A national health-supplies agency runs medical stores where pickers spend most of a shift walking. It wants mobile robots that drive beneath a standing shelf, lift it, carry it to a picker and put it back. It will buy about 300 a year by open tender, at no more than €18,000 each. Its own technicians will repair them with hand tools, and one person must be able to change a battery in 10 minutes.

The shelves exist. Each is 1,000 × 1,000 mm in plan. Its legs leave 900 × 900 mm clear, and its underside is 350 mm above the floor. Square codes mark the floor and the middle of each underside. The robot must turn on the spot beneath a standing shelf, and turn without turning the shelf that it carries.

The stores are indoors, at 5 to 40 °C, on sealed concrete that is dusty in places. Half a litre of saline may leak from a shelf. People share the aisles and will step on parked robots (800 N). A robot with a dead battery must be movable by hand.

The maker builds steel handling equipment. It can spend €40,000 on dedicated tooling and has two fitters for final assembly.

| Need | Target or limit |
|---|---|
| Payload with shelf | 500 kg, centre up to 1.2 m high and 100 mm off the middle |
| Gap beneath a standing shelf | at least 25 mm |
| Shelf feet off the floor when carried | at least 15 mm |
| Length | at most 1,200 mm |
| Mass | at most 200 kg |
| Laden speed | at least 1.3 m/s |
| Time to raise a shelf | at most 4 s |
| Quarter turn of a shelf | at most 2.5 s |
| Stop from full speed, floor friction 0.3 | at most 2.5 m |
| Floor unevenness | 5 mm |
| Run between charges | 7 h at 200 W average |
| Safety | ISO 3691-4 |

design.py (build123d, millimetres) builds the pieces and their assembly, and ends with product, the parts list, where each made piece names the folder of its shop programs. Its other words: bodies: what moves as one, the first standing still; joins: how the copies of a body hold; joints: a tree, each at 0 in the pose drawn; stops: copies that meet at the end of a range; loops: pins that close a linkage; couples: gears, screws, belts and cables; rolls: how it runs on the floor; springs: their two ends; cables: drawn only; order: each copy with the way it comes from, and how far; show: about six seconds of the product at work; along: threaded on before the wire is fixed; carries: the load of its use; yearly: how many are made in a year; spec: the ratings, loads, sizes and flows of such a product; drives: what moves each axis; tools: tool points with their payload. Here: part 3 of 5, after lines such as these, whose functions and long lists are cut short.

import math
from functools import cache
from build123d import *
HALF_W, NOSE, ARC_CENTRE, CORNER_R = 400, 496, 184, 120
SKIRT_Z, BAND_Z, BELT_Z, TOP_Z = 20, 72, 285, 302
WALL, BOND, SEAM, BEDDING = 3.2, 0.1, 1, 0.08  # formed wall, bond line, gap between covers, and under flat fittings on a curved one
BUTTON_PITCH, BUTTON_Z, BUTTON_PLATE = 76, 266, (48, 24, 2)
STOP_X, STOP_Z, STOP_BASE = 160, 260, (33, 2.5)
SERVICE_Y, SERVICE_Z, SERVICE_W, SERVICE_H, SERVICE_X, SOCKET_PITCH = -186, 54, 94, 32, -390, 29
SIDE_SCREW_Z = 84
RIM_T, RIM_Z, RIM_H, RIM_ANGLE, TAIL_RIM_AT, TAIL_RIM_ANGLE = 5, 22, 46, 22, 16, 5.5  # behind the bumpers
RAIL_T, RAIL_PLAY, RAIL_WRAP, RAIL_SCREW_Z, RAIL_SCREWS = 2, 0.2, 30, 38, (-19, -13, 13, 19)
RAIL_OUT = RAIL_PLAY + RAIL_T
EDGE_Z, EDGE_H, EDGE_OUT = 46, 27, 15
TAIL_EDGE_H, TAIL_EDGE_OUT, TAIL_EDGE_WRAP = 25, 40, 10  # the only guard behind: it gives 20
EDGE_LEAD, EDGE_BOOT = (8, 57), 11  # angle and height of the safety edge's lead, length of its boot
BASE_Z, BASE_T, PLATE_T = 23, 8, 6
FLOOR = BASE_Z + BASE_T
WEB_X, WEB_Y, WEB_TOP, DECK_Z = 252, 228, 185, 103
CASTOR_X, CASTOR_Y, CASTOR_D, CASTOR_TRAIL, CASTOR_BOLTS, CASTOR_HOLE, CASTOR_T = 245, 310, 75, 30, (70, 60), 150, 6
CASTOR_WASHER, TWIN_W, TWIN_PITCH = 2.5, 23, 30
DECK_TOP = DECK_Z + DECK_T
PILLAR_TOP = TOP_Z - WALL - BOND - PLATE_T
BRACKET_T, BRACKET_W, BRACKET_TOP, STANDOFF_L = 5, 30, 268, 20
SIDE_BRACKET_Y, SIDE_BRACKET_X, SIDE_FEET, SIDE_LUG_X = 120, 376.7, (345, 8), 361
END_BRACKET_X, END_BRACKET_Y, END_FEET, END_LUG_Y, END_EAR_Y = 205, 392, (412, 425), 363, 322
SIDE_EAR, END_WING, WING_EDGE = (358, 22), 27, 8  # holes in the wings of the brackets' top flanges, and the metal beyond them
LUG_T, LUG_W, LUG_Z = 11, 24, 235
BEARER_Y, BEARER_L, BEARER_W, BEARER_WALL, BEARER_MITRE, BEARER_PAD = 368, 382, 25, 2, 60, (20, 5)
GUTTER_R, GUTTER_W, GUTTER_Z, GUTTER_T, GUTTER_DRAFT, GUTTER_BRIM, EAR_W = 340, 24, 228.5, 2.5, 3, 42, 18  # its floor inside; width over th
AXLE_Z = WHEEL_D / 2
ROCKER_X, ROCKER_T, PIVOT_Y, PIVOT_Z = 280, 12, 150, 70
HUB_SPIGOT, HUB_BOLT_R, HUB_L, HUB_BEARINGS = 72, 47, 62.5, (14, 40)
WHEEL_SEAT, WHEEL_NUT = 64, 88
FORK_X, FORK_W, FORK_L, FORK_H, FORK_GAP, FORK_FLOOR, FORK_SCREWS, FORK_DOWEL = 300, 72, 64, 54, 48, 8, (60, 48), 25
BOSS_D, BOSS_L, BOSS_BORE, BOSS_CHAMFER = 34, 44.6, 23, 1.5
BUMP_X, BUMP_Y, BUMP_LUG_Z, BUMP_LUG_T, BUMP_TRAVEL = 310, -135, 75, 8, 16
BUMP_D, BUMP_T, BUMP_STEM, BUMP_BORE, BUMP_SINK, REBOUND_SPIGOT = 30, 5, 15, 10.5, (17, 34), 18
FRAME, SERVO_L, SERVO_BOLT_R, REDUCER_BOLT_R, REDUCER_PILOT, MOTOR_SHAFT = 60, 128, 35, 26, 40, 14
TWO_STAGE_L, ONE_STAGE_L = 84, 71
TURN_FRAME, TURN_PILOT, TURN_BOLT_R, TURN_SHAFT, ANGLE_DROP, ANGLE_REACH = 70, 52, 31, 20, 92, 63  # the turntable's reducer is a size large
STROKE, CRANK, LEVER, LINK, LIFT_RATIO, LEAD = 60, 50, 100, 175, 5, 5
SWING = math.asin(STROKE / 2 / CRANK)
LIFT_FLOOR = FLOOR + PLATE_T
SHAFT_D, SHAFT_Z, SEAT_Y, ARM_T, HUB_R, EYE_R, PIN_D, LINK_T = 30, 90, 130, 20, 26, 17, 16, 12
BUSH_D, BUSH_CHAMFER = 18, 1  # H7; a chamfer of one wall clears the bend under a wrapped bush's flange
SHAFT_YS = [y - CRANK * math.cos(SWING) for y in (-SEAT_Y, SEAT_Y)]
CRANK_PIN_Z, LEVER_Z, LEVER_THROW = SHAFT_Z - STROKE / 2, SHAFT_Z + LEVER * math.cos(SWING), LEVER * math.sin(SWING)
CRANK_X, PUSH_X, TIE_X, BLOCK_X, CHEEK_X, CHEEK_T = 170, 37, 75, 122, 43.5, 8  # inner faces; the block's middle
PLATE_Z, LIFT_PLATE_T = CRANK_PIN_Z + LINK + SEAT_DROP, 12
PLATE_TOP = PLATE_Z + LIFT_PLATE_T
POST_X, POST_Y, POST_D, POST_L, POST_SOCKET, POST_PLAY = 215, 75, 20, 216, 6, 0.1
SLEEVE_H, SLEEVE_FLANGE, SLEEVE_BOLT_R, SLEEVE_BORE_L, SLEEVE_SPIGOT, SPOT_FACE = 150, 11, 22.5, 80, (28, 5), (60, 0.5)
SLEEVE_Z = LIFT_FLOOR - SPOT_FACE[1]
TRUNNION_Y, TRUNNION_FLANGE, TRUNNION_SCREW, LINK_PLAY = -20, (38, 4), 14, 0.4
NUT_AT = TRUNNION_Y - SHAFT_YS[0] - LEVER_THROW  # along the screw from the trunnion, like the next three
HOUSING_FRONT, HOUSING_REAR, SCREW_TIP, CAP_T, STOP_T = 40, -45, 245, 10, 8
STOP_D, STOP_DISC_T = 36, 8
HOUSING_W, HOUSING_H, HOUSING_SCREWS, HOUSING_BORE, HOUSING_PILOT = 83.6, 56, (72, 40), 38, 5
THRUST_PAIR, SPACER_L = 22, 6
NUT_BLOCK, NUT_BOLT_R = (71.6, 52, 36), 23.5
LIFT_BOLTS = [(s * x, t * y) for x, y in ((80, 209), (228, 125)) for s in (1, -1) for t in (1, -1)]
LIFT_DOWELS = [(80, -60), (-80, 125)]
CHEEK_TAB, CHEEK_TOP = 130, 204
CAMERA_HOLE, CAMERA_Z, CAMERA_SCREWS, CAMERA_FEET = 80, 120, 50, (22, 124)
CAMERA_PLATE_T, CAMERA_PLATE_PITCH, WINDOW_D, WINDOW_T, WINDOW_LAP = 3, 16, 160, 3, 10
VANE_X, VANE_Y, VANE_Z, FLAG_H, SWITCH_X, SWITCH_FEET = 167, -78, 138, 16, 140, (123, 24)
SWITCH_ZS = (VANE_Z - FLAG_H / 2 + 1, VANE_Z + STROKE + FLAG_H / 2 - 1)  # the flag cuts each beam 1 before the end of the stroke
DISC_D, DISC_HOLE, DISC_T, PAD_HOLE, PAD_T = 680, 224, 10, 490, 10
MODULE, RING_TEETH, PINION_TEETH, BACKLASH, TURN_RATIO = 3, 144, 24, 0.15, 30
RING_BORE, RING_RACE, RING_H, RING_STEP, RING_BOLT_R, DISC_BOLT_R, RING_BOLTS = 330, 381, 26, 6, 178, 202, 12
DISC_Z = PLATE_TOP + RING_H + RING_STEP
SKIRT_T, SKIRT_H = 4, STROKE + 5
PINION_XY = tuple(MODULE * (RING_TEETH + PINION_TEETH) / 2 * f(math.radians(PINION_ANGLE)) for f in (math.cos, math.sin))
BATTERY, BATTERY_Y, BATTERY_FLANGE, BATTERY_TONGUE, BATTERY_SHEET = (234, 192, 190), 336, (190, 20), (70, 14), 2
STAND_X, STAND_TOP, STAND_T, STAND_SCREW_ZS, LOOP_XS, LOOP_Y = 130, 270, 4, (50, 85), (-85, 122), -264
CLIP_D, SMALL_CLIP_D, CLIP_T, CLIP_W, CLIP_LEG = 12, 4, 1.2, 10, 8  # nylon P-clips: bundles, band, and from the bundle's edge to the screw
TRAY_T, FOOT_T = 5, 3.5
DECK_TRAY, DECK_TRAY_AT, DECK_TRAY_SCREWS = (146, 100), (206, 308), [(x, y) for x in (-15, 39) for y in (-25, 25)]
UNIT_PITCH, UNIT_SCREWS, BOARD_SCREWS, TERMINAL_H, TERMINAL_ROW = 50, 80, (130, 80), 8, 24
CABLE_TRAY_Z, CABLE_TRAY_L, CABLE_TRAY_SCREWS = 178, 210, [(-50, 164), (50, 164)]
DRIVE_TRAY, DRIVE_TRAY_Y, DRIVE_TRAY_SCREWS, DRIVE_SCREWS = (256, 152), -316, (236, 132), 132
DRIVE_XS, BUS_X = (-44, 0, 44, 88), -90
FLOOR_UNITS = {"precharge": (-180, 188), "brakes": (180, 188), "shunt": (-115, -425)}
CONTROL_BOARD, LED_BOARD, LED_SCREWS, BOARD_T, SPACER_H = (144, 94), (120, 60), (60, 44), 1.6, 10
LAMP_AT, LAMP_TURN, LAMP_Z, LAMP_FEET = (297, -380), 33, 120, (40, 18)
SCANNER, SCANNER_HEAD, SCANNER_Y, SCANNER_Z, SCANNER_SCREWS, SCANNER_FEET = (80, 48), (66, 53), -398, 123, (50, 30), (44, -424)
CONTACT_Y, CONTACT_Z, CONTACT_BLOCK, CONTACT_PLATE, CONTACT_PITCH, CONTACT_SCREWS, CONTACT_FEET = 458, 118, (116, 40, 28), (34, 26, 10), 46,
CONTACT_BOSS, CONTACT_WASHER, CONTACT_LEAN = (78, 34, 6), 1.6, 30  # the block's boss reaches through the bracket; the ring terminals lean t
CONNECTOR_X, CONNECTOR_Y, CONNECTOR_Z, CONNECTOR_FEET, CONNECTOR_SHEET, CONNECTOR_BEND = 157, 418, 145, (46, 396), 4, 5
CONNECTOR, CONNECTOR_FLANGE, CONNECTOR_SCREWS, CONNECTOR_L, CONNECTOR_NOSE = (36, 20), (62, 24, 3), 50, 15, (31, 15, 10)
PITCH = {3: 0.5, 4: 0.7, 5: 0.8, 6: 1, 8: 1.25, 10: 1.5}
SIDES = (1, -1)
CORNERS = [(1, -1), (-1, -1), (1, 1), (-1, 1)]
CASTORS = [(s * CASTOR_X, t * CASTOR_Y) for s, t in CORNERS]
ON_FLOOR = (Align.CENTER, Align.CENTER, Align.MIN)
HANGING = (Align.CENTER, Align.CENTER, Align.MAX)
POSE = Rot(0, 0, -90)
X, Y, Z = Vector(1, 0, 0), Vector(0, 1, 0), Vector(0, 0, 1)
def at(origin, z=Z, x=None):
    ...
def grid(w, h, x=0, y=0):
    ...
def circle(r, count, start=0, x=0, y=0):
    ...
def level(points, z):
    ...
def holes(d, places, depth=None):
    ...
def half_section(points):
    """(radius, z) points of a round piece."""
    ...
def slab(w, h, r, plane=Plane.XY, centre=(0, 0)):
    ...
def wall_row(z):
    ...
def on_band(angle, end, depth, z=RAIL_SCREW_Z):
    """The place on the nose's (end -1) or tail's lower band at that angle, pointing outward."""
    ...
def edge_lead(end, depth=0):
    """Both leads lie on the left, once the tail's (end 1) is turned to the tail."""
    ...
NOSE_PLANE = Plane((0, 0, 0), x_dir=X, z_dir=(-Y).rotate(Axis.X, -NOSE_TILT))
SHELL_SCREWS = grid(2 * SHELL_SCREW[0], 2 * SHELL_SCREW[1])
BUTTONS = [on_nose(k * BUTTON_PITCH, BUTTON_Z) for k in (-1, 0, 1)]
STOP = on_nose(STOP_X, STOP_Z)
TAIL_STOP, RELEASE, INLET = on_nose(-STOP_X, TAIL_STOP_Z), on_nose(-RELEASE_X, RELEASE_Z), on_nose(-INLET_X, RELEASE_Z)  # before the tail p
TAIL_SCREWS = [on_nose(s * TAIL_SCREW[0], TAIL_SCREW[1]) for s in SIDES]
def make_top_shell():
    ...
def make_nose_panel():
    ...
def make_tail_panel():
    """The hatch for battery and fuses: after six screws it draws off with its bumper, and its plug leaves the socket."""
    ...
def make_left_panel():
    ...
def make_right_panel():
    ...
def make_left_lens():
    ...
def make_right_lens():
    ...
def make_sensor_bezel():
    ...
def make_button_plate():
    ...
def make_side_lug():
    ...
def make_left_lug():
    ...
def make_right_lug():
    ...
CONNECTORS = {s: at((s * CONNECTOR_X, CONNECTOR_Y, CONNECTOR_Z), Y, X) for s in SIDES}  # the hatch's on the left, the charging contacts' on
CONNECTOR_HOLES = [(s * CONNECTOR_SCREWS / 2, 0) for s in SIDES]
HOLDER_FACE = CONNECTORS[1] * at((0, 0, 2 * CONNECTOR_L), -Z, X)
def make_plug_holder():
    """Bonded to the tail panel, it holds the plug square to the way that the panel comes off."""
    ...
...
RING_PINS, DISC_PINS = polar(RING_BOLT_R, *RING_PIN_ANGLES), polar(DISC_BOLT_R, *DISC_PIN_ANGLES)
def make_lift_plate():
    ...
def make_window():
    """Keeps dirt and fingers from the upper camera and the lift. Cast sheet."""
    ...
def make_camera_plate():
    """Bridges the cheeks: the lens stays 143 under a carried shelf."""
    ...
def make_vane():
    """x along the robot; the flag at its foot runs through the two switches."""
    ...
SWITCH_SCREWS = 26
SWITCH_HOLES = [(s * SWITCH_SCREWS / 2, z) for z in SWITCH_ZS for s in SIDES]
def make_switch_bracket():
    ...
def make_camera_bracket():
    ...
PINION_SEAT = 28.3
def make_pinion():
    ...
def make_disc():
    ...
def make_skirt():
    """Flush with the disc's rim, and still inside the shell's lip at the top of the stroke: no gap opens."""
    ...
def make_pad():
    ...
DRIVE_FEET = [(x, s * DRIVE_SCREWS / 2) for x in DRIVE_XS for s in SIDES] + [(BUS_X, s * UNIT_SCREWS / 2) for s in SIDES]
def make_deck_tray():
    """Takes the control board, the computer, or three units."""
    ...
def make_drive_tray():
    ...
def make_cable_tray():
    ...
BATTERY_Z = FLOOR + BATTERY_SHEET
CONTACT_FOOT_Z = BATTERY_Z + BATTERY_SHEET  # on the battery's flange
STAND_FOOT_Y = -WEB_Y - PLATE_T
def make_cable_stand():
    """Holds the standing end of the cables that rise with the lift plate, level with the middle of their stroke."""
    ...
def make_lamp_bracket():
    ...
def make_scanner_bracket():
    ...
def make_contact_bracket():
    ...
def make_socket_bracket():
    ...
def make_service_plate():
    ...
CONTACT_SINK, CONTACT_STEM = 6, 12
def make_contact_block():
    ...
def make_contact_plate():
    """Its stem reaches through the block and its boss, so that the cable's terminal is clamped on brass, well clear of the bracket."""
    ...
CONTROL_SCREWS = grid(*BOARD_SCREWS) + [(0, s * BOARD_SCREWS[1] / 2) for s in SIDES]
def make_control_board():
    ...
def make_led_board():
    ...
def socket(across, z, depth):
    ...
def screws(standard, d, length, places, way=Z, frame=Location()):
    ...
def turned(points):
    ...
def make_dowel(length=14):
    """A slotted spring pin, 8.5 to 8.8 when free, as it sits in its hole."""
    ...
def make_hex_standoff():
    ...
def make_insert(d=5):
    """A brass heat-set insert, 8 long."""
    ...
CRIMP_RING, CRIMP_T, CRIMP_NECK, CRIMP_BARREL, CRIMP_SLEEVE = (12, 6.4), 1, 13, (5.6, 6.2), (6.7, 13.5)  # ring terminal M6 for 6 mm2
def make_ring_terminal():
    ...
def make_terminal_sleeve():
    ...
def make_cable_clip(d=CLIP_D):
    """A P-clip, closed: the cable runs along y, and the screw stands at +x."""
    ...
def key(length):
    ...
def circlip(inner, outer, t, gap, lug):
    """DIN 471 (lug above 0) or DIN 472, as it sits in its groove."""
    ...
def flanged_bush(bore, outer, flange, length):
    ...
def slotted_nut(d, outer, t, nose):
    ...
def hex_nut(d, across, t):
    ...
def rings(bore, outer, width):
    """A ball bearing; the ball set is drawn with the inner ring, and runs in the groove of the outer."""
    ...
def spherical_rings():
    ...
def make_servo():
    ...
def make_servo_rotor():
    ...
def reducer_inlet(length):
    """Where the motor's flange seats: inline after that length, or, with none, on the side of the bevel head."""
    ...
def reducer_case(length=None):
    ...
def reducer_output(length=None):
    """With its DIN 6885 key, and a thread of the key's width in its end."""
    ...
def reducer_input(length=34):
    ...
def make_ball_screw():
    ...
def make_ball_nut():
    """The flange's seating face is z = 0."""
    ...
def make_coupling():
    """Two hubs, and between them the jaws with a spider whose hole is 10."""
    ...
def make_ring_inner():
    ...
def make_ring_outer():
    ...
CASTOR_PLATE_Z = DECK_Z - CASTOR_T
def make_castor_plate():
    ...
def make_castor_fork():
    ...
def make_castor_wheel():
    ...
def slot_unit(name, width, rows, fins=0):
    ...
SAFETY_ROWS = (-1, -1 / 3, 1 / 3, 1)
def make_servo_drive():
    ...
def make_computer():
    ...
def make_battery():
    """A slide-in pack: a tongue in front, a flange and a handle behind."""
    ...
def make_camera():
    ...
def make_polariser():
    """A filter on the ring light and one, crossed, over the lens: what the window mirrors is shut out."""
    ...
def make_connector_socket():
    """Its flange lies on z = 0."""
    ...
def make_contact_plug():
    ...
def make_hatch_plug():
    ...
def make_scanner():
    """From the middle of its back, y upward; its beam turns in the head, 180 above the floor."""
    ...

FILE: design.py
def make_slot_switch():
    """x across the slot."""
    with BuildPart() as switch:
        Box(SWITCH_SCREWS + 8, 8, 3, align=ON_FLOOR)
        Box(15, 8, 20, align=ON_FLOOR)
        with Locations((0, 0, 10)):
            Box(5, 8, 10, align=ON_FLOOR, mode=Mode.SUBTRACT)
        holes(3.4, [(s * SWITCH_SCREWS / 2, 0) for s in SIDES])
    return switch.part


def make_home_switch():
    with BuildPart() as switch:
        with Locations((0, 0, DISC_Z - PLATE_TOP - 10)):
            Cylinder(6, 50, align=HANGING)
        extrude(socket(17, 0, 0), 4)
    return switch.part


def make_antenna():
    return turned([(0, -6), (2.5, -6), (2.5, 0), (14, 0), (14, 9), (10, 14), (0, 14)])


def make_push_button():
    return turned([(0, 2.3), (6, 2.3), (6, 1.6), (7.2, 1.6), (7.2, 2), (8.4, 2), (9, 1.2), (9, 0), (8, 0), (8, -15), (7, -15), (7, -26), (4, -26), (4, -33), (0, -33)])


def make_stop_body():
    return turned([(0, 11), (13.5, 11), (14.75, 9.8), (14.75, STOP_BASE[1]), (11, STOP_BASE[1]), (11, -13), (0, -13)])


def make_stop_head():
    with BuildPart() as head:
        revolve(half_section([(0, 11), (9, 11), (9, 16), (20, 16), (20, 33), (0, 33)]), Axis.Z)
        fillet(head.edges().filter_by(GeomType.CIRCLE).sort_by(Axis.Z)[-1], 8)
        with Locations((0, 0, 51)):
            Sphere(20, mode=Mode.SUBTRACT)  # the dish in its middle
    return head.part


def make_stop_contacts():
    with BuildPart() as contacts:
        extrude(slab(29.5, 29.5, 2, Plane.XY.offset(-13)), -6)
        extrude(slab(20, 38, 1, Plane.XY.offset(-19)), -28)
    return contacts.part


def make_main_switch():
    """Snaps into a hole of 20.2 in a panel of 2."""
    with BuildPart() as switch:
        revolve(half_section([(0, 4.5), (8.3, 3), (8.3, 2), (11.5, 1.5), (11.5, 0), (10, 0), (10, -2.05), (10.5, -2.05), (9.8, -7), (9.8, -14), (0, -14)]), Axis.Z)
        with Locations((0, 0, -14)):
            with GridLocations(0, 7, 1, 2):
                Box(4.8, 0.8, 14)
    return switch.part


def make_panel_socket():
    return turned([(0, -3), (6, -3), (6, 6), (8, 6), (8, 2.5), (9.5, 2.5), (9.5, 0), (8, 0), (8, -12), (6, -12), (6, -18), (0, -18)])


def safety_edge(end, wrap, profile, r):
    """A rubber lip with a tape switch in it, an end cap on each side, and a boot that takes its lead through rail and panel."""
    path = Wire(bumper_path(-RAIL_OUT, wrap, EDGE_Z))
    ends = [Plane(path @ u, x_dir=(path % u).cross(Z), z_dir=-(path % u)) for u in (0, 1)]

    def lip(plane):
        with BuildSketch(plane) as sketch:
            Polygon(*profile, align=None)
            fillet(sketch.vertices().sort_by(Axis.X)[-2:], r)
        return sketch.sketch

    with BuildPart() as edge:
        sweep(lip(ends[0]), path)
        for plane, way in zip(ends, (-1, 1)):
            revolve(lip(plane), Axis(plane.origin, Z * way), 80)
        with Locations(edge_lead(end, -RAIL_OUT - 2)):
            Cylinder(3.8, EDGE_BOOT + 2, align=HANGING)
    return edge.part


def make_safety_edge():
    return safety_edge(-1, RAIL_WRAP - 8, [(0, 0), (4, 0), (EDGE_OUT + 2, EDGE_H - 8), (EDGE_OUT - 4, EDGE_H - 1), (0, EDGE_H)], 4)


def make_tail_safety_edge():
    return safety_edge(1, TAIL_EDGE_WRAP, [(0, 0), (TAIL_EDGE_OUT, 2), (TAIL_EDGE_OUT, TAIL_EDGE_H - 2), (0, TAIL_EDGE_H)], 9)


# ================================================================ places
HUB = {s: at((s * ROCKER_X, 0, AXLE_Z), X * s, Y) for s in SIDES}
ACTUATOR = at((0, TRUNNION_Y, LEVER_Z), -Y, X)
LIFT_REDUCER = ACTUATOR * Pos(0, 0, HOUSING_REAR - CAP_T)
TURN_REDUCER = at((*PINION_XY, PLATE_Z), Z, -X)
PINION_PHASE = Rot(0, 0, 180 / PINION_TEETH)
WHEEL_SERVO = {s: HUB[s] * reducer_inlet(TWO_STAGE_L) for s in SIDES}
LIFT_SERVO = LIFT_REDUCER * reducer_inlet(ONE_STAGE_L)
TURN_SERVO = TURN_REDUCER * reducer_inlet(None)
SERVOS = [*WHEEL_SERVO.values(), LIFT_SERVO, TURN_SERVO]
SHAFT = [at((0, y, SHAFT_Z), X, (0, math.cos(SWING), -math.sin(SWING))) for y in SHAFT_YS]
NUT = ACTUATOR * Pos(0, 0, NUT_AT)
NUT_FLANGE = NUT * Pos(0, 0, -NUT_BLOCK[2] / 2)
LINK_X, TIE_ROD_X = (x + PIN_GRIP - LINK_PLAY - LINK_T for x in (CRANK_X, TIE_X))
SEAT_PIN_Z = CRANK_PIN_Z + LINK
JOINT_PINS = ([at((s * (CRANK_X + PIN_GRIP), t * SEAT_Y, z), X * s) for z in (CRANK_PIN_Z, SEAT_PIN_Z) for s, t in CORNERS]
              + [at((TIE_X + PIN_GRIP, y + LEVER_THROW, LEVER_Z), X) for y in SHAFT_YS])
TRUNNIONS = [(TRUNNION_Y - NUT_AT, PUSH_X + ARM_T, NUT_BLOCK[0] / 2), (TRUNNION_Y, CHEEK_X + CHEEK_T, HOUSING_W / 2)]
TRUNNION_PINS = [at((s * x, y, LEVER_Z), X * s, way) for (y, x, _), way in zip(TRUNNIONS, (-Plane(SHAFT[0]).y_dir, -Z)) for s in SIDES]
DECKS = [Pos(s * DECK_TRAY_AT[0], t * DECK_TRAY_AT[1], DECK_TOP + TRAY_T) * Rot(0, 0, 90 - 90 * s) for s, t in CORNERS]
DECK = dict(zip(SIDES, DECKS))  # the two in front
DRIVE_DECK = Pos(0, DRIVE_TRAY_Y, FLOOR + TRAY_T)
UNITS = {name: (Pos(s * (DECK_TRAY_AT[0] + k * UNIT_PITCH), DECK_TRAY_AT[1], DECK_TOP + TRAY_T), height) for name, s, k, height in (
    ("fuses", -1, -1, 34), ("contactor", -1, 0, 62), ("relay", -1, 1, 50), ("12 V", 1, -1, 54), ("24 V", 1, 0, 66), ("safety", 1, 1, 76))}
UNITS |= {"bus bar": (DRIVE_DECK * Pos(BUS_X, 0, 0), 44)} | {name: (Pos(*p, FLOOR) * Rot(0, 0, 90), 44) for name, p in FLOOR_UNITS.items()}
FLOOR_CAMERA, SHELF_CAMERA = at((0, 0, CAMERA_Z), -Z, X), at((0, 0, CHEEK_TOP + CAMERA_PLATE_T), Z, Y)
SOCKETS = [at((SERVICE_X, SERVICE_Y + k * SOCKET_PITCH, SERVICE_Z), -X) for k in (-1, 0, 1)]
STANDOFFS = [at((s * SIDE_BRACKET_X, t * SIDE_BRACKET_Y, SIDE_SCREW_Z), X * s) for s, t in CORNERS]
STEM_ENDS = {s: at((s * CONTACT_PITCH / 2, CONTACT_Y - CONTACT_BOSS[2], CONTACT_Z), -Y, Z.rotate(Axis.Y, -CONTACT_LEAN)) for s in SIDES}
CRIMPS = {s: place * Pos(0, 0, CONTACT_WASHER) for s, place in STEM_ENDS.items()}
ANTENNAS = {s: Pos(s * (END_BRACKET_X + END_WING), -BEARER_Y, BRACKET_TOP) for s in SIDES}
CASTOR_FEET = [p for x, y in CASTORS for p in level(grid(*CASTOR_BOLTS, x, y), CASTOR_PLATE_Z - CASTOR_WASHER)]
ENDS = (Rot(0, 0, 0), Rot(0, 0, 180))
ALONG = Rot(0, 0, 90)
STOPS = (STOP, ENDS[1] * TAIL_STOP)
TAIL_RIMS = [Pos(0, -ARC_CENTRE) * Rot(0, 0, 180 - k * 2 * TAIL_RIM_AT) * Pos(0, -ARC_CENTRE) for k in (0, 1)]


def upright(x, t=0, y=0, z=0):
    """For a plate of thickness t that stands along the robot with its inner face at x."""
    return at((x if x > 0 else x - t, y, z), X, Y)


def sided(s, y):
    return Pos(0, y, 0) * Rot(0, 0, 90 - 90 * s)


if __name__ == "__main__":
    once = cache(lambda make, *sizes: make(*sizes))
    hub_inner, hub_outer = rings(30, 62, 16)
    thrust_inner, thrust_outer = rings(15, 35, 11)
    ball_inner, ball_outer = spherical_rings()
    pin_bush = flanged_bush(PIN_D, BUSH_D, 24, 12)
    assembly = Compound(children=[
        # chassis
        POSE * Pos(0, 0, BASE_Z) * make_base_plate(),  # Base plate-1
        *[POSE * upright(s * WEB_X, PLATE_T) * once(make_long_web) for s in SIDES],  # Long web
        POSE * at((0, -WEB_Y, 0), -Y, X) * make_cross_web(),  # Cross web-1
        POSE * at((0, WEB_Y, 0), Y, -X) * make_rear_web(),  # Rear web-1
        *[POSE * Pos(s * CASTOR_X, 0, 0) * sided(t, t * DECK_MIDDLE) * once(make_castor_bracket) for s, t in CORNERS],  # Castor bracket
        *[POSE * Pos(*p, DECK_TOP) * once(make_pillar) for p in SHELL_SCREWS],  # Pillar
        *[POSE * Pos(*p, PILLAR_TOP) * once(make_pillar_cap) for p in SHELL_SCREWS],  # Pillar cap
        POSE * make_rim(),  # Rim-1
        *[POSE * place * once(make_tail_rim) for place in TAIL_RIMS],  # Tail rim
        POSE * make_battery_tray(),  # Battery tray-1
        *[POSE * Pos(p) * once(make_castor_plate) for p in CASTORS],  # Castor plate
        *[POSE * Pos(p) * once(make_castor_fork) for p in CASTORS],  # Castor fork
        *[POSE * Pos(x + s * TWIN_PITCH / 2, y + CASTOR_TRAIL, CASTOR_D / 2) * once(make_castor_wheel) for x, y in CASTORS for s in SIDES],  # Castor wheel
        *[POSE * Pos(p) * once(washer, 13.5, 8.7, CASTOR_WASHER) for p in CASTOR_FEET],  # Castor washer
        *screws(4762, 8, 16, CASTOR_FEET, -Z),  # Castor screw
        # drive modules
        *[POSE * upright(s * ROCKER_X, ROCKER_T, 0, AXLE_Z) * once(make_rocker) for s in SIDES],  # Rocker
        *[POSE * at((s * (FORK_X - BOSS_L / 2), PIVOT_Y, PIVOT_Z), X * s) * once(make_rocker_boss) for s in SIDES],  # Rocker boss
        *[POSE * Pos(s * BUMP_X, 0, BUMP_LUG_Z) * sided(s, BUMP_Y) * once(make_bump_lug) for s in SIDES],  # Bump lug
        *[POSE * at((s * FORK_X + t * BOSS_L / 2, PIVOT_Y, PIVOT_Z), X * t) * once(flanged_bush, 20, BOSS_BORE, 30, 16.5) for s in SIDES for t in SIDES],  # Rocker bush
        *[POSE * Pos(s * FORK_X, 0, FLOOR) * sided(s, PIVOT_Y) * once(make_fork) for s in SIDES],  # Fork
        *[POSE * Pos(*p, BASE_Z) * once(make_dowel) for p in FORK_DOWELS],  # Fork dowel
        *[POSE * at((s * FORK_X, PIVOT_Y, PIVOT_Z), X) * once(make_pivot_pin) for s in SIDES],  # Pivot pin
        *[POSE * at((s * FORK_X + t * (FORK_W / 2 + 0.15), PIVOT_Y, PIVOT_Z), X * t, Y * t) * once(circlip, 19, 24, 1.2, 3.6, 4) for s in SIDES for t in SIDES],  # Pivot circlip
        *screws(4762, 6, 60, level(FORK_FEET, FLOOR + FORK_H)),  # Fork screw
        *[POSE * HUB[s] * once(make_hub_housing) for s in SIDES],  # Hub housing
        *[copy for s in SIDES for copy in screws(4762, 8, 20, level(circle(HUB_BOLT_R, 6), ROCKER_T + 8), frame=HUB[s])],  # Hub screw
        *[POSE * HUB[s] * Pos(0, 0, z) * hub_inner for s in SIDES for z in HUB_BEARINGS],  # Hub bearing inner ring
        *[POSE * HUB[s] * Pos(0, 0, z) * hub_outer for s in SIDES for z in HUB_BEARINGS],  # Hub bearing outer ring
        *[POSE * HUB[s] * Pos(0, 0, z) * once(circlip, 54, 65, 2, 8, -7) for s in SIDES for z in (HUB_BEARINGS[0] - 2, HUB_BEARINGS[1] + 16)],  # Hub circlip
        *[POSE * HUB[s] * once(make_axle) for s in SIDES],  # Axle

        *[POSE * HUB[s] * WHEEL_KEY * once(key, 20) for s in SIDES],  # Wheel key
        *[POSE * HUB[s] * Pos(0, 0, WHEEL_START) * once(make_wheel) for s in SIDES],  # Wheel
        *[POSE * HUB[s] * Pos(0, 0, WHEEL_START) * once(make_tyre) for s in SIDES],  # Tyre
        *[POSE * HUB[s] * Pos(0, 0, WHEEL_NUT) * once(slotted_nut, 20, 32, 6, 29) for s in SIDES],  # Wheel lock nut
        *[POSE * HUB[s] * once(reducer_case, TWO_STAGE_L) for s in SIDES],  # Wheel reducer
        *[POSE * HUB[s] * once(reducer_output, TWO_STAGE_L) for s in SIDES],  # Wheel reducer output
        *[POSE * WHEEL_SERVO[s] * once(reducer_input) for s in SIDES],  # Wheel reducer input
        *[copy for s in SIDES for copy in screws(4762, 5, 16, level(circle(REDUCER_BOLT_R, 4, 45), 6), frame=HUB[s])],  # Wheel reducer screw
        *[POSE * Pos(*p, FLOOR) * once(make_rebound_spacer) for p in BUMPS],  # Rebound spacer
        *[POSE * Pos(*p, REBOUND_Z) * once(make_bump_sleeve) for p in BUMPS],  # Bump sleeve
        *[POSE * Pos(*p, z) * once(make_bump_ring) for z in (BUMP_Z, REBOUND_Z) for p in BUMPS],  # Bump ring
        *[POSE * Pos(*p, SPRING_Z) * once(make_rocker_spring) for p in BUMPS],  # Rocker spring
        *screws(4762, 10, 100, level(BUMPS, BUMP_TOP - BUMP_SINK[1])),  # Bump bolt
        # servos: left wheel, right wheel, lift, turntable
        *[POSE * place * once(make_servo) for place in SERVOS],  # Servo motor
        *[POSE * place * once(make_servo_rotor) for place in SERVOS],  # Servo rotor
        *[copy for place in SERVOS for copy in screws(4762, 5, 16, level(circle(SERVO_BOLT_R, 4, 45), -8), -Z, place)],  # Servo screw
        # lift
        POSE * Pos(0, 0, FLOOR) * make_lift_base(),  # Lift base-1
        *[POSE * upright(s * CHEEK_X, CHEEK_T) * once(make_cheek) for s in SIDES],  # Cheek
        *[POSE * Pos(*p, BASE_Z) * once(make_dowel) for p in LIFT_DOWELS],  # Dowel
        *screws(4762, 8, 14, level(LIFT_BOLTS, LIFT_FLOOR)),  # Lift bolt
        POSE * SHAFT[0] * make_front_shaft(),  # Front shaft-1
        POSE * SHAFT[1] * make_rear_shaft(),  # Rear shaft-1
        *[POSE * SHAFT[k] * key_place(z) * once(key, 32) for k in (0, 1) for z, _ in shaft_keys(k == 0)[:-2]],  # Lever key
        *[POSE * SHAFT[k] * key_place(z) * once(key, 20) for k in (0, 1) for z, _ in shaft_keys(k == 0)[-2:]],  # Crank key
        *[POSE * SHAFT[k] * Pos(0, 0, z - ARM_T / 2) * once(make_lever) for k in (0, 1) for z, _ in shaft_keys(k == 0)[:-2]],  # Lever
        *[POSE * SHAFT[k] * Pos(0, 0, s * (CRANK_X + ARM_T / 2) - ARM_T / 2) * once(make_crank) for k in (0, 1) for s in SIDES],  # Crank
        *screws(4026, 8, 10, [SHAFT[k] * at((0, -SHAFT_D / 2 - 10, z), -Y) for k in (0, 1) for z, _ in shaft_keys(k == 0)[:-2]]),  # Lever set screw
        *screws(4026, 8, 10, [SHAFT[k] * at((-SHAFT_D / 2 - 10, 0, s * (CRANK_X + ARM_T / 2)), -X) for k in (0, 1) for s in SIDES]),  # Crank set screw
        *[POSE * at((s * BLOCK_X, y, SHAFT_Z), X * -s, Y * -s) * once(make_bearing_block) for y in SHAFT_YS for s in SIDES],  # Bearing block
        *[POSE * at((x, y, SHAFT_Z), X) * ball_inner for x, y in BLOCKS],  # Shaft bearing inner ring
        *[POSE * at((x, y, SHAFT_Z), X) * ball_outer for x, y in BLOCKS],  # Shaft bearing outer ring
        *[POSE * at((s * (BLOCK_X - 11), y, SHAFT_Z), X * -s) * once(circlip, 28.6, 35.5, 1.5, 4.2, 5) for y in SHAFT_YS for s in SIDES],  # Shaft circlip
        *[POSE * Pos(*p, FLOOR) * once(make_dowel) for p in BLOCKS],  # Block dowel
        *screws(4762, 8, 20, level(BLOCK_FEET, FLOOR), -Z),  # Block screw
        *[POSE * at((s * (LINK_X + LINK_T / 2) - LINK_T / 2, t * SEAT_Y, CRANK_PIN_Z), X, Z) * once(make_link) for s, t in CORNERS],  # Link
        POSE * upright(TIE_ROD_X, 0, SHAFT_YS[0] + LEVER_THROW, LEVER_Z) * make_tie_rod(),  # Tie rod-1
        *[POSE * place * at((0, 0, -LINK_T - LINK_PLAY), -Z) * pin_bush for place in JOINT_PINS],  # Link bush
        *[POSE * place * once(make_link_pin) for place in JOINT_PINS],  # Link pin
        *[POSE * place * Pos(0, 0, -PIN_GRIP - 1.05) * once(circlip, 15.2, 19.6, 1, 3.3, 3.6) for place in JOINT_PINS],  # Link circlip
        *[POSE * upright(s * CRANK_X, ARM_T, t * SEAT_Y, SEAT_PIN_Z) * once(make_seat) for s, t in CORNERS],  # Seat
        *screws(7380, 8, 25, level(SEAT_FEET, PLATE_TOP)),  # Seat screw
        POSE * ACTUATOR * make_screw_housing(),  # Screw housing-1
        POSE * ACTUATOR * Pos(0, 0, HOUSING_FRONT) * make_bearing_cap(),  # Bearing cap-1
        POSE * LIFT_REDUCER * make_motor_plate(),  # Motor plate-1
        POSE * ACTUATOR * Pos(0, 0, HOUSING_REAR + HOUSING_PILOT) * make_centring_ring(),  # Centring ring-1
        *screws(4762, 5, 20, level(grid(*HOUSING_SCREWS), HOUSING_FRONT + CAP_T), frame=ACTUATOR),  # Cap screw
        *screws(4762, 5, 20, level(grid(*HOUSING_SCREWS), 0), -Z, LIFT_REDUCER),  # Motor plate screw
        *[POSE * ACTUATOR * Pos(0, 0, HOUSING_FRONT - z) * thrust_inner for z in (THRUST_PAIR, THRUST_PAIR / 2)],  # Screw bearing inner ring
        *[POSE * ACTUATOR * Pos(0, 0, HOUSING_FRONT - z) * thrust_outer for z in (THRUST_PAIR, THRUST_PAIR / 2)],  # Screw bearing outer ring
        POSE * ACTUATOR * Pos(0, 0, HOUSING_FRONT - THRUST_PAIR - SPACER_L) * make_bearing_spacer(),  # Bearing spacer-1
        POSE * ACTUATOR * at((0, 0, HOUSING_FRONT - THRUST_PAIR - SPACER_L), -Z) * slotted_nut(15, 25, 5, 21),  # Screw lock nut-1
        POSE * ACTUATOR * make_ball_screw(),  # Ball screw-1
        POSE * NUT_FLANGE * make_ball_nut(),  # Ball nut-1
        POSE * NUT * make_nut_block(),  # Nut block-1
        *screws(4762, 6, 20, level(circle(NUT_BOLT_R, 4, 45), -10), -Z, NUT_FLANGE),  # Nut screw
        *[POSE * ACTUATOR * Pos(0, 0, z) * once(make_stop_ring) for z in (HOUSING_FRONT + CAP_T, SCREW_TIP - STOP_T)],  # Stop ring
        POSE * ACTUATOR * Pos(0, 0, SCREW_TIP) * make_stop_disc(),  # Stop disc-1
        *screws(4762, 8, 20, [(0, 0, SCREW_TIP + STOP_DISC_T)], frame=ACTUATOR),  # Stop screw
        *[POSE * place * once(make_trunnion_pin) for place in TRUNNION_PINS],  # Trunnion pin
        *screws(4762, 5, 12, [place * Pos(TRUNNION_SCREW, 0, TRUNNION_FLANGE[1]) for place in TRUNNION_PINS]),  # Trunnion screw
        *[POSE * at((s * x, y, LEVER_Z), X * s) * pin_bush for y, _, x in TRUNNIONS for s in SIDES],  # Trunnion bush
        POSE * ACTUATOR * make_coupling(),  # Coupling-1
        POSE * LIFT_REDUCER * reducer_case(ONE_STAGE_L),  # Lift reducer-1
        POSE * LIFT_REDUCER * reducer_output(ONE_STAGE_L),  # Lift reducer output-1
        POSE * LIFT_SERVO * once(reducer_input),  # Lift reducer input-1
        *screws(4762, 5, 12, level(circle(REDUCER_BOLT_R, 4, 45), CAP_T - 5.5), frame=LIFT_REDUCER),  # Lift reducer screw
        *[POSE * Pos(*p, SLEEVE_Z) * once(make_guide_sleeve) for p in POSTS],  # Guide sleeve
        *[POSE * Pos(*p, SLEEVE_Z + SLEEVE_H - z) * once(washer, 23, POST_D + POST_PLAY, 25) for z in (SLEEVE_BORE_L, 25.5) for p in POSTS],  # Guide bush
        *screws(4762, 5, 16, level(SLEEVE_FEET, SLEEVE_Z + SLEEVE_FLANGE)),  # Sleeve screw
        *[POSE * Pos(*p, PLATE_Z + POST_SOCKET) * once(make_guide_post) for p in POSTS],  # Guide post
        *screws(7380, 8, 20, level(POSTS, PLATE_TOP)),  # Post screw
        POSE * Pos(0, 0, PLATE_Z) * make_lift_plate(),  # Lift plate-1
        POSE * Pos(0, 0, PLATE_TOP) * make_window(),  # Window-1
        POSE * Pos(VANE_X, 0, 0) * ALONG * make_vane(),  # Vane-1
        *screws(4762, 4, 10, level(VANE_SCREWS, PLATE_Z - 2), -Z),  # Vane screw
        POSE * Pos(0, VANE_Y, 0) * make_switch_bracket(),  # Switch bracket-1
        *[POSE * upright(SWITCH_X, 0, VANE_Y, z) * once(make_slot_switch) for z in SWITCH_ZS],  # Limit switch
        *screws(4762, 3, 6, [(SWITCH_X + 3, VANE_Y + y, z) for y, z in SWITCH_HOLES], X),  # Switch screw
        POSE * ALONG * make_camera_bracket(),  # Camera bracket-1
        *screws(4762, 5, 8, level(CAMERA_FOOT_SCREWS + SWITCH_FOOT_SCREWS, LIFT_FLOOR + 3)),  # Sensor bracket screw
        POSE * Pos(0, 0, CHEEK_TOP) * make_camera_plate(),  # Camera plate-1
        *screws(4762, 4, 8, level(CAMERA_PLATE_SCREWS, CHEEK_TOP + CAMERA_PLATE_T)),  # Camera plate screw
        *[POSE * place * once(make_camera) for place in (FLOOR_CAMERA, SHELF_CAMERA)],  # Code camera
        *[copy for place in (FLOOR_CAMERA, SHELF_CAMERA) for copy in screws(4762, 3, 8, [(0, s * CAMERA_SCREWS / 2, FOOT_T) for s in SIDES], frame=place)],  # Camera screw
        POSE * SHELF_CAMERA * make_polariser(),  # Polariser-1
        # turntable
        POSE * TURN_REDUCER * reducer_case(),  # Turn reducer-1
        POSE * TURN_REDUCER * PINION_PHASE * reducer_output(),  # Turn reducer output-1
        POSE * TURN_SERVO * reducer_input(ANGLE_REACH + 12),  # Turn reducer input-1
        *screws(4762, 5, 16, level(PINION_SCREWS, PLATE_TOP - 5.5)),  # Turn reducer screw
        POSE * TURN_REDUCER * PINION_PHASE * Pos(0, 0, 5) * make_pinion(),  # Pinion-1
        POSE * TURN_REDUCER * Pos(0, 0, 5 + PINION_SEAT) * washer(25, 6.4, 1.5),  # Pinion washer-1
        *screws(4762, 6, 12, [(0, 0, 6.5 + PINION_SEAT)], frame=TURN_REDUCER),  # Pinion screw
        *[POSE * Pos(*p, PLATE_Z) * once(make_dowel, 20) for p in RING_PINS],  # Ring dowel
        POSE * Pos(0, 0, PLATE_TOP) * make_ring_inner(),  # Slewing ring inner-1
        POSE * Pos(0, 0, PLATE_TOP + RING_STEP) * make_ring_outer(),  # Slewing ring gear-1
        *screws(4762, 8, 30, level(circle(RING_BOLT_R, RING_BOLTS, 15), PLATE_TOP + RING_H - 8.5)),  # Ring screw
        POSE * Pos(*HOME_XY, PLATE_TOP) * make_home_switch(),  # Home switch-1
        POSE * Pos(*HOME_XY, PLATE_Z - 4) * hex_nut(12, 17, 4),  # Home switch nut-1
        *[POSE * Pos(*p, DISC_Z - 9) * once(make_dowel) for p in DISC_PINS],  # Disc dowel
        POSE * Pos(0, 0, DISC_Z) * make_disc(),  # Disc-1
        POSE * Pos(0, 0, DISC_Z - SKIRT_H) * make_skirt(),  # Skirt-1
        POSE * Pos(0, 0, DISC_Z + DISC_T) * make_pad(),  # Pad-1
        *screws(10642, 8, 25, level(circle(DISC_BOLT_R, RING_BOLTS), DISC_Z + DISC_T)),  # Disc screw
        *screws(4762, 8, 10, [(*HOME_XY, DISC_Z)], -Z),  # Home flag screw
        # electrics
        *[POSE * deck * Pos(0, 0, -TRAY_T) * once(make_deck_tray) for deck in DECKS],  # Deck tray
        *[copy for deck in DECKS for copy in screws(10642, 4, 10, level(DECK_TRAY_SCREWS, 0), frame=deck)],  # Deck tray screw
        POSE * DECK[1] * Pos(0, 0, SPACER_H) * make_control_board(),  # Control board-1
        *[POSE * LAMP[s] * at((SPACER_H, 0, LAMP_Z), X, Y) * once(make_led_board) for s in SIDES],  # LED board
        *[POSE * DECK[1] * Pos(p) * once(washer, 8, 4.3, SPACER_H) for p in CONTROL_SCREWS],  # Board spacer
        *[POSE * LAMP[s] * at((-2, y, z), X) * once(washer, 7.1, 4, SPACER_H + 2) for s in SIDES for y, z in grid(*LED_SCREWS, 0, LAMP_Z)],  # Lamp standoff
        *screws(4762, 4, 16, level(CONTROL_SCREWS, SPACER_H + BOARD_T), frame=DECK[1]),  # Board screw
        *screws(4762, 4, 8, [LAMP[s] * at((SPACER_H + BOARD_T, y, z), X) for s in SIDES for y, z in grid(*LED_SCREWS, 0, LAMP_Z)]),  # Lamp screw
        POSE * DECK[-1] * make_computer(),  # Computer-1
        POSE * UNITS["fuses"][0] * slot_unit("fuses", 36, (-1, 0, 1)),  # Fuse block-1
        POSE * UNITS["contactor"][0] * slot_unit("contactor", 36, (-1, 0, 1)),  # Main contactor-1
        POSE * UNITS["relay"][0] * slot_unit("relay", 12, (-1, 0, 1)),  # Charge relay-1
        POSE * UNITS["24 V"][0] * slot_unit("24 V", 34, SIDES, 3),  # 24 V converter-1
        POSE * UNITS["12 V"][0] * slot_unit("12 V", 34, SIDES, 3),  # 12 V converter-1
        POSE * UNITS["safety"][0] * slot_unit("safety", 36, SAFETY_ROWS),  # Safety controller-1
        POSE * UNITS["precharge"][0] * slot_unit("precharge", 12, (-1, 0, 1), 3),  # Precharge unit-1
        POSE * UNITS["brakes"][0] * slot_unit("brakes", 36, (-1, 0, 1)),  # Brake relay-1
        POSE * UNITS["shunt"][0] * slot_unit("shunt", 12, (1,), 3),  # Shunt regulator-1
        POSE * DRIVE_DECK * Pos(0, 0, -TRAY_T) * make_drive_tray(),  # Drive tray-1
        *[POSE * DRIVE_DECK * Pos(x, 0, 0) * once(make_servo_drive) for x in DRIVE_XS],  # Servo drive
        POSE * UNITS["bus bar"][0] * slot_unit("bus bar", 36, (-1, 0, 1)),  # Distribution block-1
        *screws(4762, 4, 8, level(DRIVE_FEET, FOOT_T), frame=DRIVE_DECK),  # Unit screw
        *screws(4762, 4, 8, level(grid(*BOARD_SCREWS), FOOT_T), frame=DECK[-1]),  # Unit screw
        *[copy for deck in DECKS[2:] for copy in screws(4762, 4, 8, level(UNIT_FEET, FOOT_T), frame=deck)],  # Unit screw
        *screws(4762, 4, 8, level(FLOOR_UNIT_FEET, FLOOR + FOOT_T)),  # Unit screw
        *screws(4762, 5, 12, level(grid(*DRIVE_TRAY_SCREWS), 0), frame=DRIVE_DECK),  # Drive tray screw
        POSE * Pos(0, BATTERY_Y, BATTERY_Z) * make_battery(),  # Battery-1
        *screws(4762, 5, 14, level(BATTERY_SCREWS, CONTACT_FOOT_Z + 3)),  # Battery screw
        POSE * Pos(STAND_X, 0, 0) * ALONG * make_cable_stand(),  # Cable stand-1
        *screws(4762, 5, 10, [(STAND_X, STAND_FOOT_Y - STAND_T, z) for z in STAND_SCREW_ZS], -Y),  # Stand screw
        *[POSE * place * once(make_cable_clip, d) for _, place, d in CLIPS.values() if d == CLIP_D],  # Large clip
        *[POSE * place * once(make_cable_clip, d) for _, place, d in CLIPS.values() if d == SMALL_CLIP_D],  # Small clip
        *screws(7380, 4, 8, [place * Pos(0, 0, 2 * CLIP_T) for place in CLIP_SCREWS]),  # Clip screw
        *[POSE * LAMP[s] * once(make_lamp_bracket) for s in SIDES],  # Lamp bracket
        POSE * ALONG * make_scanner_bracket(),  # Scanner bracket-1
        POSE * at((0, SCANNER_Y, SCANNER_Z), -Y, X) * make_scanner(),  # Obstacle scanner-1
        *screws(4762, 4, 10, [(x, SCANNER_Y + 3, z) for x, z in grid(*SCANNER_SCREWS, 0, SCANNER_Z)], Y),  # Scanner screw
        POSE * ALONG * make_contact_bracket(),  # Contact bracket-1
        POSE * at((0, CONTACT_Y, CONTACT_Z), Y, X) * make_contact_block(),  # Contact block-1
        *[POSE * at((s * CONTACT_PITCH / 2, CONTACT_Y + CONTACT_BLOCK[2] - CONTACT_SINK, CONTACT_Z), Y, X) * once(make_contact_plate) for s in SIDES],  # Contact plate
        *[POSE * place * once(washer, 18, 6.4, CONTACT_WASHER) for place in STEM_ENDS.values()],  # Contact washer
        *[POSE * place * once(make_ring_terminal) for place in CRIMPS.values()],  # Ring terminal
        *[POSE * place * once(make_terminal_sleeve) for place in CRIMPS.values()],  # Terminal sleeve
        *screws(4762, 6, 12, [place * Pos(0, 0, CRIMP_T) for place in CRIMPS.values()]),  # Contact screw
        *screws(4762, 5, 16, [(s * CONTACT_SCREWS / 2, CONTACT_Y - 3, CONTACT_Z) for s in SIDES], -Y),  # Contact block screw
        *[POSE * Pos(s * CONNECTOR_X, 0, 0) * ALONG * once(make_socket_bracket) for s in SIDES],  # Socket bracket
        *screws(4762, 5, 10, level(SOCKET_FEET, FLOOR + CONNECTOR_SHEET)),  # Socket bracket screw
        POSE * CONNECTORS[1] * once(make_connector_socket),  # Hatch socket-1
        POSE * CONNECTORS[1] * make_hatch_plug(),  # Hatch plug-1
        POSE * CONNECTORS[-1] * once(make_connector_socket),  # Contact socket-1
        POSE * CONNECTORS[-1] * make_contact_plug(),  # Contact plug-1
        *[copy for place in (*CONNECTORS.values(), HOLDER_FACE) for copy in screws(4762, 4, 10, level(CONNECTOR_HOLES, CONNECTOR_FLANGE[2]), frame=place)],  # Connector screw
        POSE * Pos(0, SERVICE_Y, 0) * make_service_plate(),  # Service plate-1
        POSE * SOCKETS[0] * make_main_switch(),  # Main switch-1
        POSE * SOCKETS[1] * once(make_panel_socket),  # Charge socket-1
        POSE * SOCKETS[2] * once(make_panel_socket),  # Service socket-1
        POSE * SOCKETS[1] * Pos(0, 0, -5) * once(hex_nut, 16, 18, 3),  # Charge socket nut-1
        POSE * SOCKETS[2] * Pos(0, 0, -5) * once(hex_nut, 16, 18, 3),  # Service socket nut-1
        *screws(4762, 5, 8, [(*p, FLOOR + t) for p, t in zip(SMALL_FEET, (2, 2, 2, 2, 3, 3, 2, 2))]),  # Foot screw
        *[POSE * sided(s, 0) * once(make_cable_tray) for s in SIDES],  # Cable tray
        *[copy for s in SIDES for copy in screws(4762, 5, 8, [(WEB_X + PLATE_T + 2, *p) for p in CABLE_TRAY_SCREWS], X, sided(s, 0))],  # Cable tray screw
        *[POSE * place * once(make_antenna) for place in ANTENNAS.values()],  # Antenna
        # covers
        *[POSE * sided(s, t * SIDE_BRACKET_Y) * once(make_side_bracket) for s, t in CORNERS],  # Side bracket
        *[POSE * Pos(s * END_BRACKET_X, 0, 0) * Rot(0, 0, 90 * t) * once(make_end_bracket) for s, t in CORNERS],  # End bracket
        *screws(4762, 5, 12, level(BRACKET_FEET, FLOOR + BRACKET_T)),  # Bracket screw
        *[POSE * place * once(make_hex_standoff) for place in STANDOFFS],  # Standoff
        *screws(4762, 5, 12, [place * at((0, 0, -BRACKET_T), -Z) for place in STANDOFFS]),  # Standoff screw
        *[POSE * Pos(0, end * BEARER_Y, BEARER_Z) * once(make_bearer) for end in (-1, 1)],  # Bearer
        *[POSE * Pos(*p, BRACKET_TOP) * once(make_bearer_pad) for p in BEARER_SCREWS],  # Bearer pad
        *screws(7380, 5, 12, level(BEARER_SCREWS, BEARER_Z + BEARER_WALL)),  # Bearer screw
        POSE * make_gutter(),  # Gutter-1
        *[POSE * Pos(*p, SKIRT_Z + 1) * once(make_downpipe) for p in DRAINS],  # Downpipe
        *screws(7380, 5, 8, level(GUTTER_SCREWS, BRACKET_TOP + GUTTER_T)),  # Gutter screw
        POSE * make_top_shell(),  # Top shell-1
        POSE * ENDS[0] * NOSE_PLANE.location * make_nose_panel(),  # Nose panel-1
        POSE * ENDS[1] * NOSE_PLANE.location * make_tail_panel(),  # Tail panel-1
        POSE * make_left_panel(),  # Left side panel-1
        POSE * make_right_panel(),  # Right side panel-1
        POSE * make_left_lens(),  # Left lens-1
        POSE * make_right_lens(),  # Right lens-1
        POSE * make_sensor_bezel(),  # Sensor bezel-1
        *[POSE * sided(s, t * SIDE_BRACKET_Y) * once(make_side_lug) for s, t in CORNERS],  # Side lug
        *[POSE * turn * make_left_lug() for turn in ENDS],  # Left lug
        *[POSE * turn * once(make_right_lug) for turn in ENDS],  # Right lug
        *screws(7380, 5, 16, level(grid(2 * SIDE_LUG_X, 2 * SIDE_BRACKET_Y) + grid(2 * END_BRACKET_X, 2 * END_LUG_Y), BRACKET_TOP + LUG_T)),  # Lug screw
        *[POSE * ENDS[1] * place * Pos(0, 0, -WALL - 0.3) * once(make_insert) for place in TAIL_SCREWS],  # Lug insert
        POSE * make_plug_holder(),  # Plug holder-1
        *[POSE * HOLDER_FACE * Pos(p) * once(make_insert, 4) for p in CONNECTOR_HOLES],  # Holder insert
        *screws(7380, 5, 12, [place * Pos(0, 0, 2 * BEDDING) for place in TAIL_SCREWS], frame=ENDS[1]),  # Tail screw
        *screws(7380, 6, 12, level(SHELL_SCREWS, TOP_Z)),  # Shell screw
        *screws(7380, 5, 12, [at((s * wall_row(SIDE_SCREW_Z)[1], t * SIDE_BRACKET_Y, SIDE_SCREW_Z), X * s) for s, t in CORNERS]),  # Side screw
        *[POSE * turn * once(make_bumper_rail) for turn in ENDS],  # Bumper rail
        POSE * make_safety_edge(),  # Safety edge-1
        POSE * ENDS[1] * make_tail_safety_edge(),  # Tail safety edge-1
        *screws(7380, 5, 12, [on_band(a, end, -RAIL_OUT) for end in (-1, 1) for a in RAIL_SCREWS]),  # Bumper screw
        *[POSE * place * Pos(0, 0, BEDDING) * once(make_button_plate) for place in BUTTONS],  # Button plate
        *[POSE * place * Pos(0, 0, BUTTON_PLATE[2] + BEDDING) * once(make_push_button) for place in BUTTONS],  # Push button

        *[POSE * place * Pos(0, 0, -WALL - 3.25) * once(hex_nut, 16, 18, 3) for place in BUTTONS],  # Push button nut
        POSE * ENDS[1] * RELEASE * Pos(0, 0, BEDDING) * once(make_push_button),  # Brake release button-1
        POSE * ENDS[1] * RELEASE * Pos(0, 0, -WALL - 3.25) * once(hex_nut, 16, 18, 3),  # Brake release nut-1
        POSE * ENDS[1] * INLET * Pos(0, 0, BEDDING) * once(make_panel_socket),  # Rescue socket-1
        POSE * ENDS[1] * INLET * Pos(0, 0, -WALL - 3.25) * once(hex_nut, 16, 18, 3),  # Rescue socket nut-1
        *[POSE * place * once(washer, STOP_BASE[0], 22.1, STOP_BASE[1]) for place in STOPS],  # Emergency stop base
        *[POSE * place * once(make_stop_body) for place in STOPS],  # Emergency stop body
        *[POSE * place * once(make_stop_head) for place in STOPS],  # Emergency stop head
        *[POSE * place * Pos(0, 0, -WALL - 6.35) * once(washer, 29, 22, 6) for place in STOPS],  # Emergency stop nut
        *[POSE * place * once(make_stop_contacts) for place in STOPS],  # Emergency stop contacts
    ])


# ================================================================ product
def n(piece, *numbers):
    """Copies of a piece by their numbers; a pair gives a run."""
    return [f"{piece}-{k}" for item in numbers for k in (range(item[0], item[1] + 1) if isinstance(item, tuple) else [item])]


def share(piece, k, each):
    """The copies of the k-th of several like groups."""
    return n(piece, ((k - 1) * each + 1, k * each))


def one(k, *pieces):
    return [f"{piece}-{k}" for piece in pieces]


def clips(piece):
    return [f"{size} clip-{k}" for size, bundle in (("Large", CLIP_D), ("Small", SMALL_CLIP_D)) for k, on in enumerate((on for on, _, d in CLIPS.values() if d == bundle), 1) if on == piece]


def clip_screws(piece):
    return [f"Clip screw-{k}" for k, (on, *_) in enumerate(CLIPS.values(), 1) if on == piece]


def xyz(point):
    return [round(v, 3) for v in (point.position if isinstance(point, Location) else point)]


def parked(point):
    """A place or direction on the robot, as it stands on the floor."""
    return xyz(POSE * (point if isinstance(point, Location) else Pos(point)))


def thread(male, d, start, end, pitch=None):
    return {"male": male, "d": d, "pitch": pitch or PITCH[d], "from": xyz(start), "to": xyz(end)}


def tapped(d, places, depth):
    places = [p if isinstance(p, Location) else Pos(p) for p in places]
    return [thread(False, d, p, p * Pos(0, 0, -depth)) for p in places]


def bought(name, material, finish, grams, threads=None, **more):
    return {"bought": name, "material": material, "finish": finish, "grams": grams, **({"threads": threads} if threads else {}), **more}


def reducer_pieces(piece, name, length, grams):
    bolt_r, end_thread, output_grams = (REDUCER_BOLT_R, tapped(5, [(0, 0, 35)], 13), 220) if length else (TURN_BOLT_R, tapped(6, [(0, 0, 33)], 13), 420)
    faces = level(circle(bolt_r, 4, 45), 0) + [reducer_inlet(length) * at(p, -Z) for p in level(circle(SERVO_BOLT_R, 4, 45), 0)]
    return {piece: bought(name, "aluminium", "aluminium", grams, tapped(5, faces, 11)),
            f"{piece} output": bought(name, "steel", "bright steel", output_grams, end_thread),
            f"{piece} input": bought(name, "steel", "bright steel", 80)}


STEEL, ALU, ALU_SHEET, C45, QT = "mild steel S235", "aluminium 6061-T6", "aluminium 5052-H32", "steel C45", "alloy steel 42CrMo4+QT"
BLACK, ZINC, OXIDE, ANODISED = "black paint", "zinc steel", "blackened steel", "aluminium"
MADE = {
    "Top shell": ("ABS", "white plastic"), "Nose panel": ("ABS", "white plastic"), "Tail panel": ("ABS", "white plastic"),
    "Left side panel": ("ABS", "black plastic"), "Right side panel": ("ABS", "black plastic"),
    "Left lens": ("PC", "#22bfff plastic"), "Right lens": ("PC", "#22bfff plastic"), "Sensor bezel": ("resin", "black plastic"), "Button plate": ("acrylic", "black plastic"),
    "Side lug": ("ABS", "black plastic"), "Left lug": ("ABS", "white plastic"), "Right lug": ("ABS", "white plastic"), "Bumper rail": (STEEL, BLACK),
    "Base plate": (STEEL, BLACK), "Long web": (STEEL, BLACK), "Cross web": (STEEL, BLACK), "Castor bracket": (STEEL, BLACK), "Rim": (STEEL, BLACK), "Battery tray": (STEEL, BLACK),
    "Rear web": (STEEL, BLACK), "Tail rim": (STEEL, BLACK), "Pillar": (STEEL, BLACK), "Pillar cap": (STEEL, BLACK),
    "Side bracket": (STEEL, ZINC), "End bracket": (STEEL, ZINC), "Bearer": ("aluminium 6063-T6", "aluminium"), "Bearer pad": (ALU_SHEET, "aluminium"),
    "Rocker": (STEEL, ZINC), "Rocker boss": (STEEL, ZINC), "Bump lug": (STEEL, ZINC), "Rocker spring": ("spring steel", ZINC), "Fork": (ALU, ANODISED), "Pivot pin": ("alloy steel 42CrMo4", OXIDE),
    "Hub housing": (ALU, ANODISED), "Axle": ("alloy steel 42CrMo4", OXIDE),
    "Bump sleeve": ("free-cutting steel 11SMnPb30", ZINC), "Rebound spacer": (STEEL, BLACK), "Bump ring": ("rubber NBR", "black rubber"),
    "Lift base": (STEEL, ZINC), "Cheek": (STEEL, ZINC), "Front shaft": (QT, OXIDE), "Rear shaft": (QT, OXIDE),
    "Bearing block": (ALU, ANODISED), "Crank": (QT, OXIDE), "Lever": (QT, OXIDE), "Link": (STEEL, ZINC), "Tie rod": (STEEL, ZINC), "Seat": (ALU, ANODISED),
    "Link pin": (C45, OXIDE), "Trunnion pin": (C45, OXIDE), "Nut block": (ALU, ANODISED), "Screw housing": (ALU, ANODISED), "Bearing cap": (ALU, ANODISED), "Motor plate": (ALU, ANODISED),
    "Stop ring": ("rubber NBR", "black rubber"), "Stop disc": (STEEL, ZINC), "Guide post": ("hardened shaft steel", "chrome"), "Guide sleeve": (ALU, ANODISED), "Lift plate": (ALU, "black anodised aluminium"),
    "Vane": (STEEL, ZINC), "Switch bracket": (STEEL, ZINC), "Camera bracket": (STEEL, ZINC), "Camera plate": (STEEL, ZINC), "Window": ("acrylic", "clear"), "Centring ring": (ALU, ANODISED), "Bearing spacer": (C45, OXIDE),
    "Pinion": ("case-hardening steel 16MnCr5", OXIDE), "Disc": (ALU, "#3c4046 paint"), "Skirt": (ALU_SHEET, "#3c4046 paint"), "Pad": ("rubber NBR", "#2e3238 rubber"),
    "Deck tray": (ALU_SHEET, ANODISED), "Drive tray": (ALU_SHEET, ANODISED), "Cable tray": (STEEL, ZINC), "Cable stand": (STEEL, ZINC), "Lamp bracket": (STEEL, ZINC), "Scanner bracket": (STEEL, BLACK),
    "Contact bracket": (STEEL, ZINC), "Service plate": (STEEL, "dark grey paint"), "Contact block": ("PA6-GF30", "black plastic"), "Contact plate": ("brass C360", "nickel"),
    "Control board": ("FR4", "green plastic"), "LED board": ("FR4", "white plastic"),
    "Gutter": ("ABS", "black plastic"), "Downpipe": ("ABS", "black plastic"), "Plug holder": ("ABS", "white plastic"), "Socket bracket": (ALU_SHEET, ANODISED),
}
FASTENERS = {
    "ISO4762 M3x6": ["Switch screw"], "ISO4762 M3x8": ["Camera screw"], "ISO4762 M4x8": ["Unit screw", "Lamp screw", "Camera plate screw"], "ISO4762 M4x10": ["Vane screw", "Scanner screw", "Connector screw"], "ISO4762 M4x16": ["Board screw"],
    "ISO4762 M5x8": ["Sensor bracket screw", "Foot screw", "Cable tray screw"], "ISO4762 M5x10": ["Stand screw", "Socket bracket screw"], "ISO4762 M5x12": ["Lift reducer screw", "Drive tray screw", "Bracket screw", "Standoff screw", "Trunnion screw"],
    "ISO4762 M5x14": ["Battery screw"], "ISO4762 M5x16": ["Wheel reducer screw", "Servo screw", "Turn reducer screw", "Contact block screw", "Sleeve screw"], "ISO4762 M5x20": ["Cap screw", "Motor plate screw"],
    "ISO4762 M6x12": ["Pinion screw", "Contact screw"], "ISO4762 M6x20": ["Nut screw"], "ISO4762 M6x60": ["Fork screw"],
    "ISO4762 M8x10": ["Home flag screw"], "ISO4762 M8x14": ["Lift bolt"], "ISO4762 M8x16": ["Castor screw"], "ISO4762 M8x20": ["Hub screw", "Block screw", "Stop screw"], "ISO4762 M8x30": ["Ring screw"], "ISO4762 M10x100": ["Bump bolt"],
    "ISO7380 M4x8": ["Clip screw"], "ISO7380 M5x8": ["Gutter screw"], "ISO7380 M5x12": ["Tail screw", "Side screw", "Bumper screw", "Bearer screw"], "ISO7380 M5x16": ["Lug screw"], "ISO7380 M6x12": ["Shell screw"], "ISO7380 M8x20": ["Post screw"], "ISO7380 M8x25": ["Seat screw"],
    "ISO10642 M4x10": ["Deck tray screw"], "ISO10642 M8x25": ["Disc screw"], "ISO4026 M8x10": ["Lever set screw", "Crank set screw"],
}
SERVO = "servo motor 60 mm, 48 V, 400 W, 1.27 N m, 3000 rpm, IP65, with 1.3 N m brake and absolute encoder"
CASTOR = "twin-wheel swivel castor 75 x 2 x 23, polyurethane on ball bearings, trail 30, plate 90 x 80, 350 kg at 6 km/h"
DRIVE_WHEEL = "drive wheel 200 x 50, cast polyurethane 92 Shore A bonded to a steel core, bore 24 H7 with keyway 8, 500 kg"
RING = "four-point ball slewing ring bearing 330 x 438 x 32, sealed, 144 outer teeth of module 3"
BALL_SCREW = "ball screw and nut 20 x 5, thread 205 long, 15.2 kN"
STOP_BUTTON = "emergency stop button 22 mm, 40 mm mushroom, twist release, 2 NC"
PUSH_BUTTON = "panel push button 16 mm, momentary, two contacts, flush, lit 24 V"
RELEASE_BUTTON = "panel push button 16 mm, latching, two changeover contacts, 24 V 3 A"
HOME_SWITCH = "inductive proximity sensor M12, 4 mm range, 24 V PNP, with its nuts"
CRIMP = "crimp ring terminal M6, yellow, 4-6 mm2"
POWER_CONNECTOR = "two-pole power connector 80 V 50 A, keyed and touch-safe: panel socket and latching angled plug"
LINED = "mild steel strip with sintered bronze and PTFE lining"
BOUGHT = {
    "Servo motor": bought(SERVO, "aluminium", "black paint", 1400), "Servo rotor": bought(SERVO, "steel", "bright steel", 400),
    **reducer_pieces("Wheel reducer", "planetary gearbox 60 mm, 20:1, 44 N m, clamp hub input", TWO_STAGE_L, 800),
    **reducer_pieces("Lift reducer", "planetary gearbox 60 mm, 5:1, 40 N m, clamp hub input", ONE_STAGE_L, 600),
    **reducer_pieces("Turn reducer", "right-angle planetary gearbox 70 mm, 30:1, 60 N m, peak 100 N m, shaft 20 on taper rollers for 3 kN radial, clamp hub input", None, 2100),
    "Castor plate": bought(CASTOR, "steel", ZINC, 400), "Castor fork": bought(CASTOR, "steel", ZINC, 450), "Castor wheel": bought(CASTOR, "polyurethane", "#b8442a plastic", 200),
    "Wheel": bought(DRIVE_WHEEL, "steel", OXIDE, 2350), "Tyre": bought(DRIVE_WHEEL, "polyurethane", "#b8442a plastic", 260),
    "Slewing ring inner": bought(RING, "bearing steel", OXIDE, 5000), "Slewing ring gear": bought(RING, "bearing steel", OXIDE, 5600, tapped(8, level(circle(DISC_BOLT_R, RING_BOLTS), RING_H), 17)),
    "Ball screw": bought(BALL_SCREW, "bearing steel", "bright steel", 520, tapped(8, [(0, 0, SCREW_TIP)], 16) + [thread(True, 15, (0, 0, 6.5), (0, 0, 14), 1)]),
    "Ball nut": bought(BALL_SCREW, "bearing steel", "grey steel", 338),
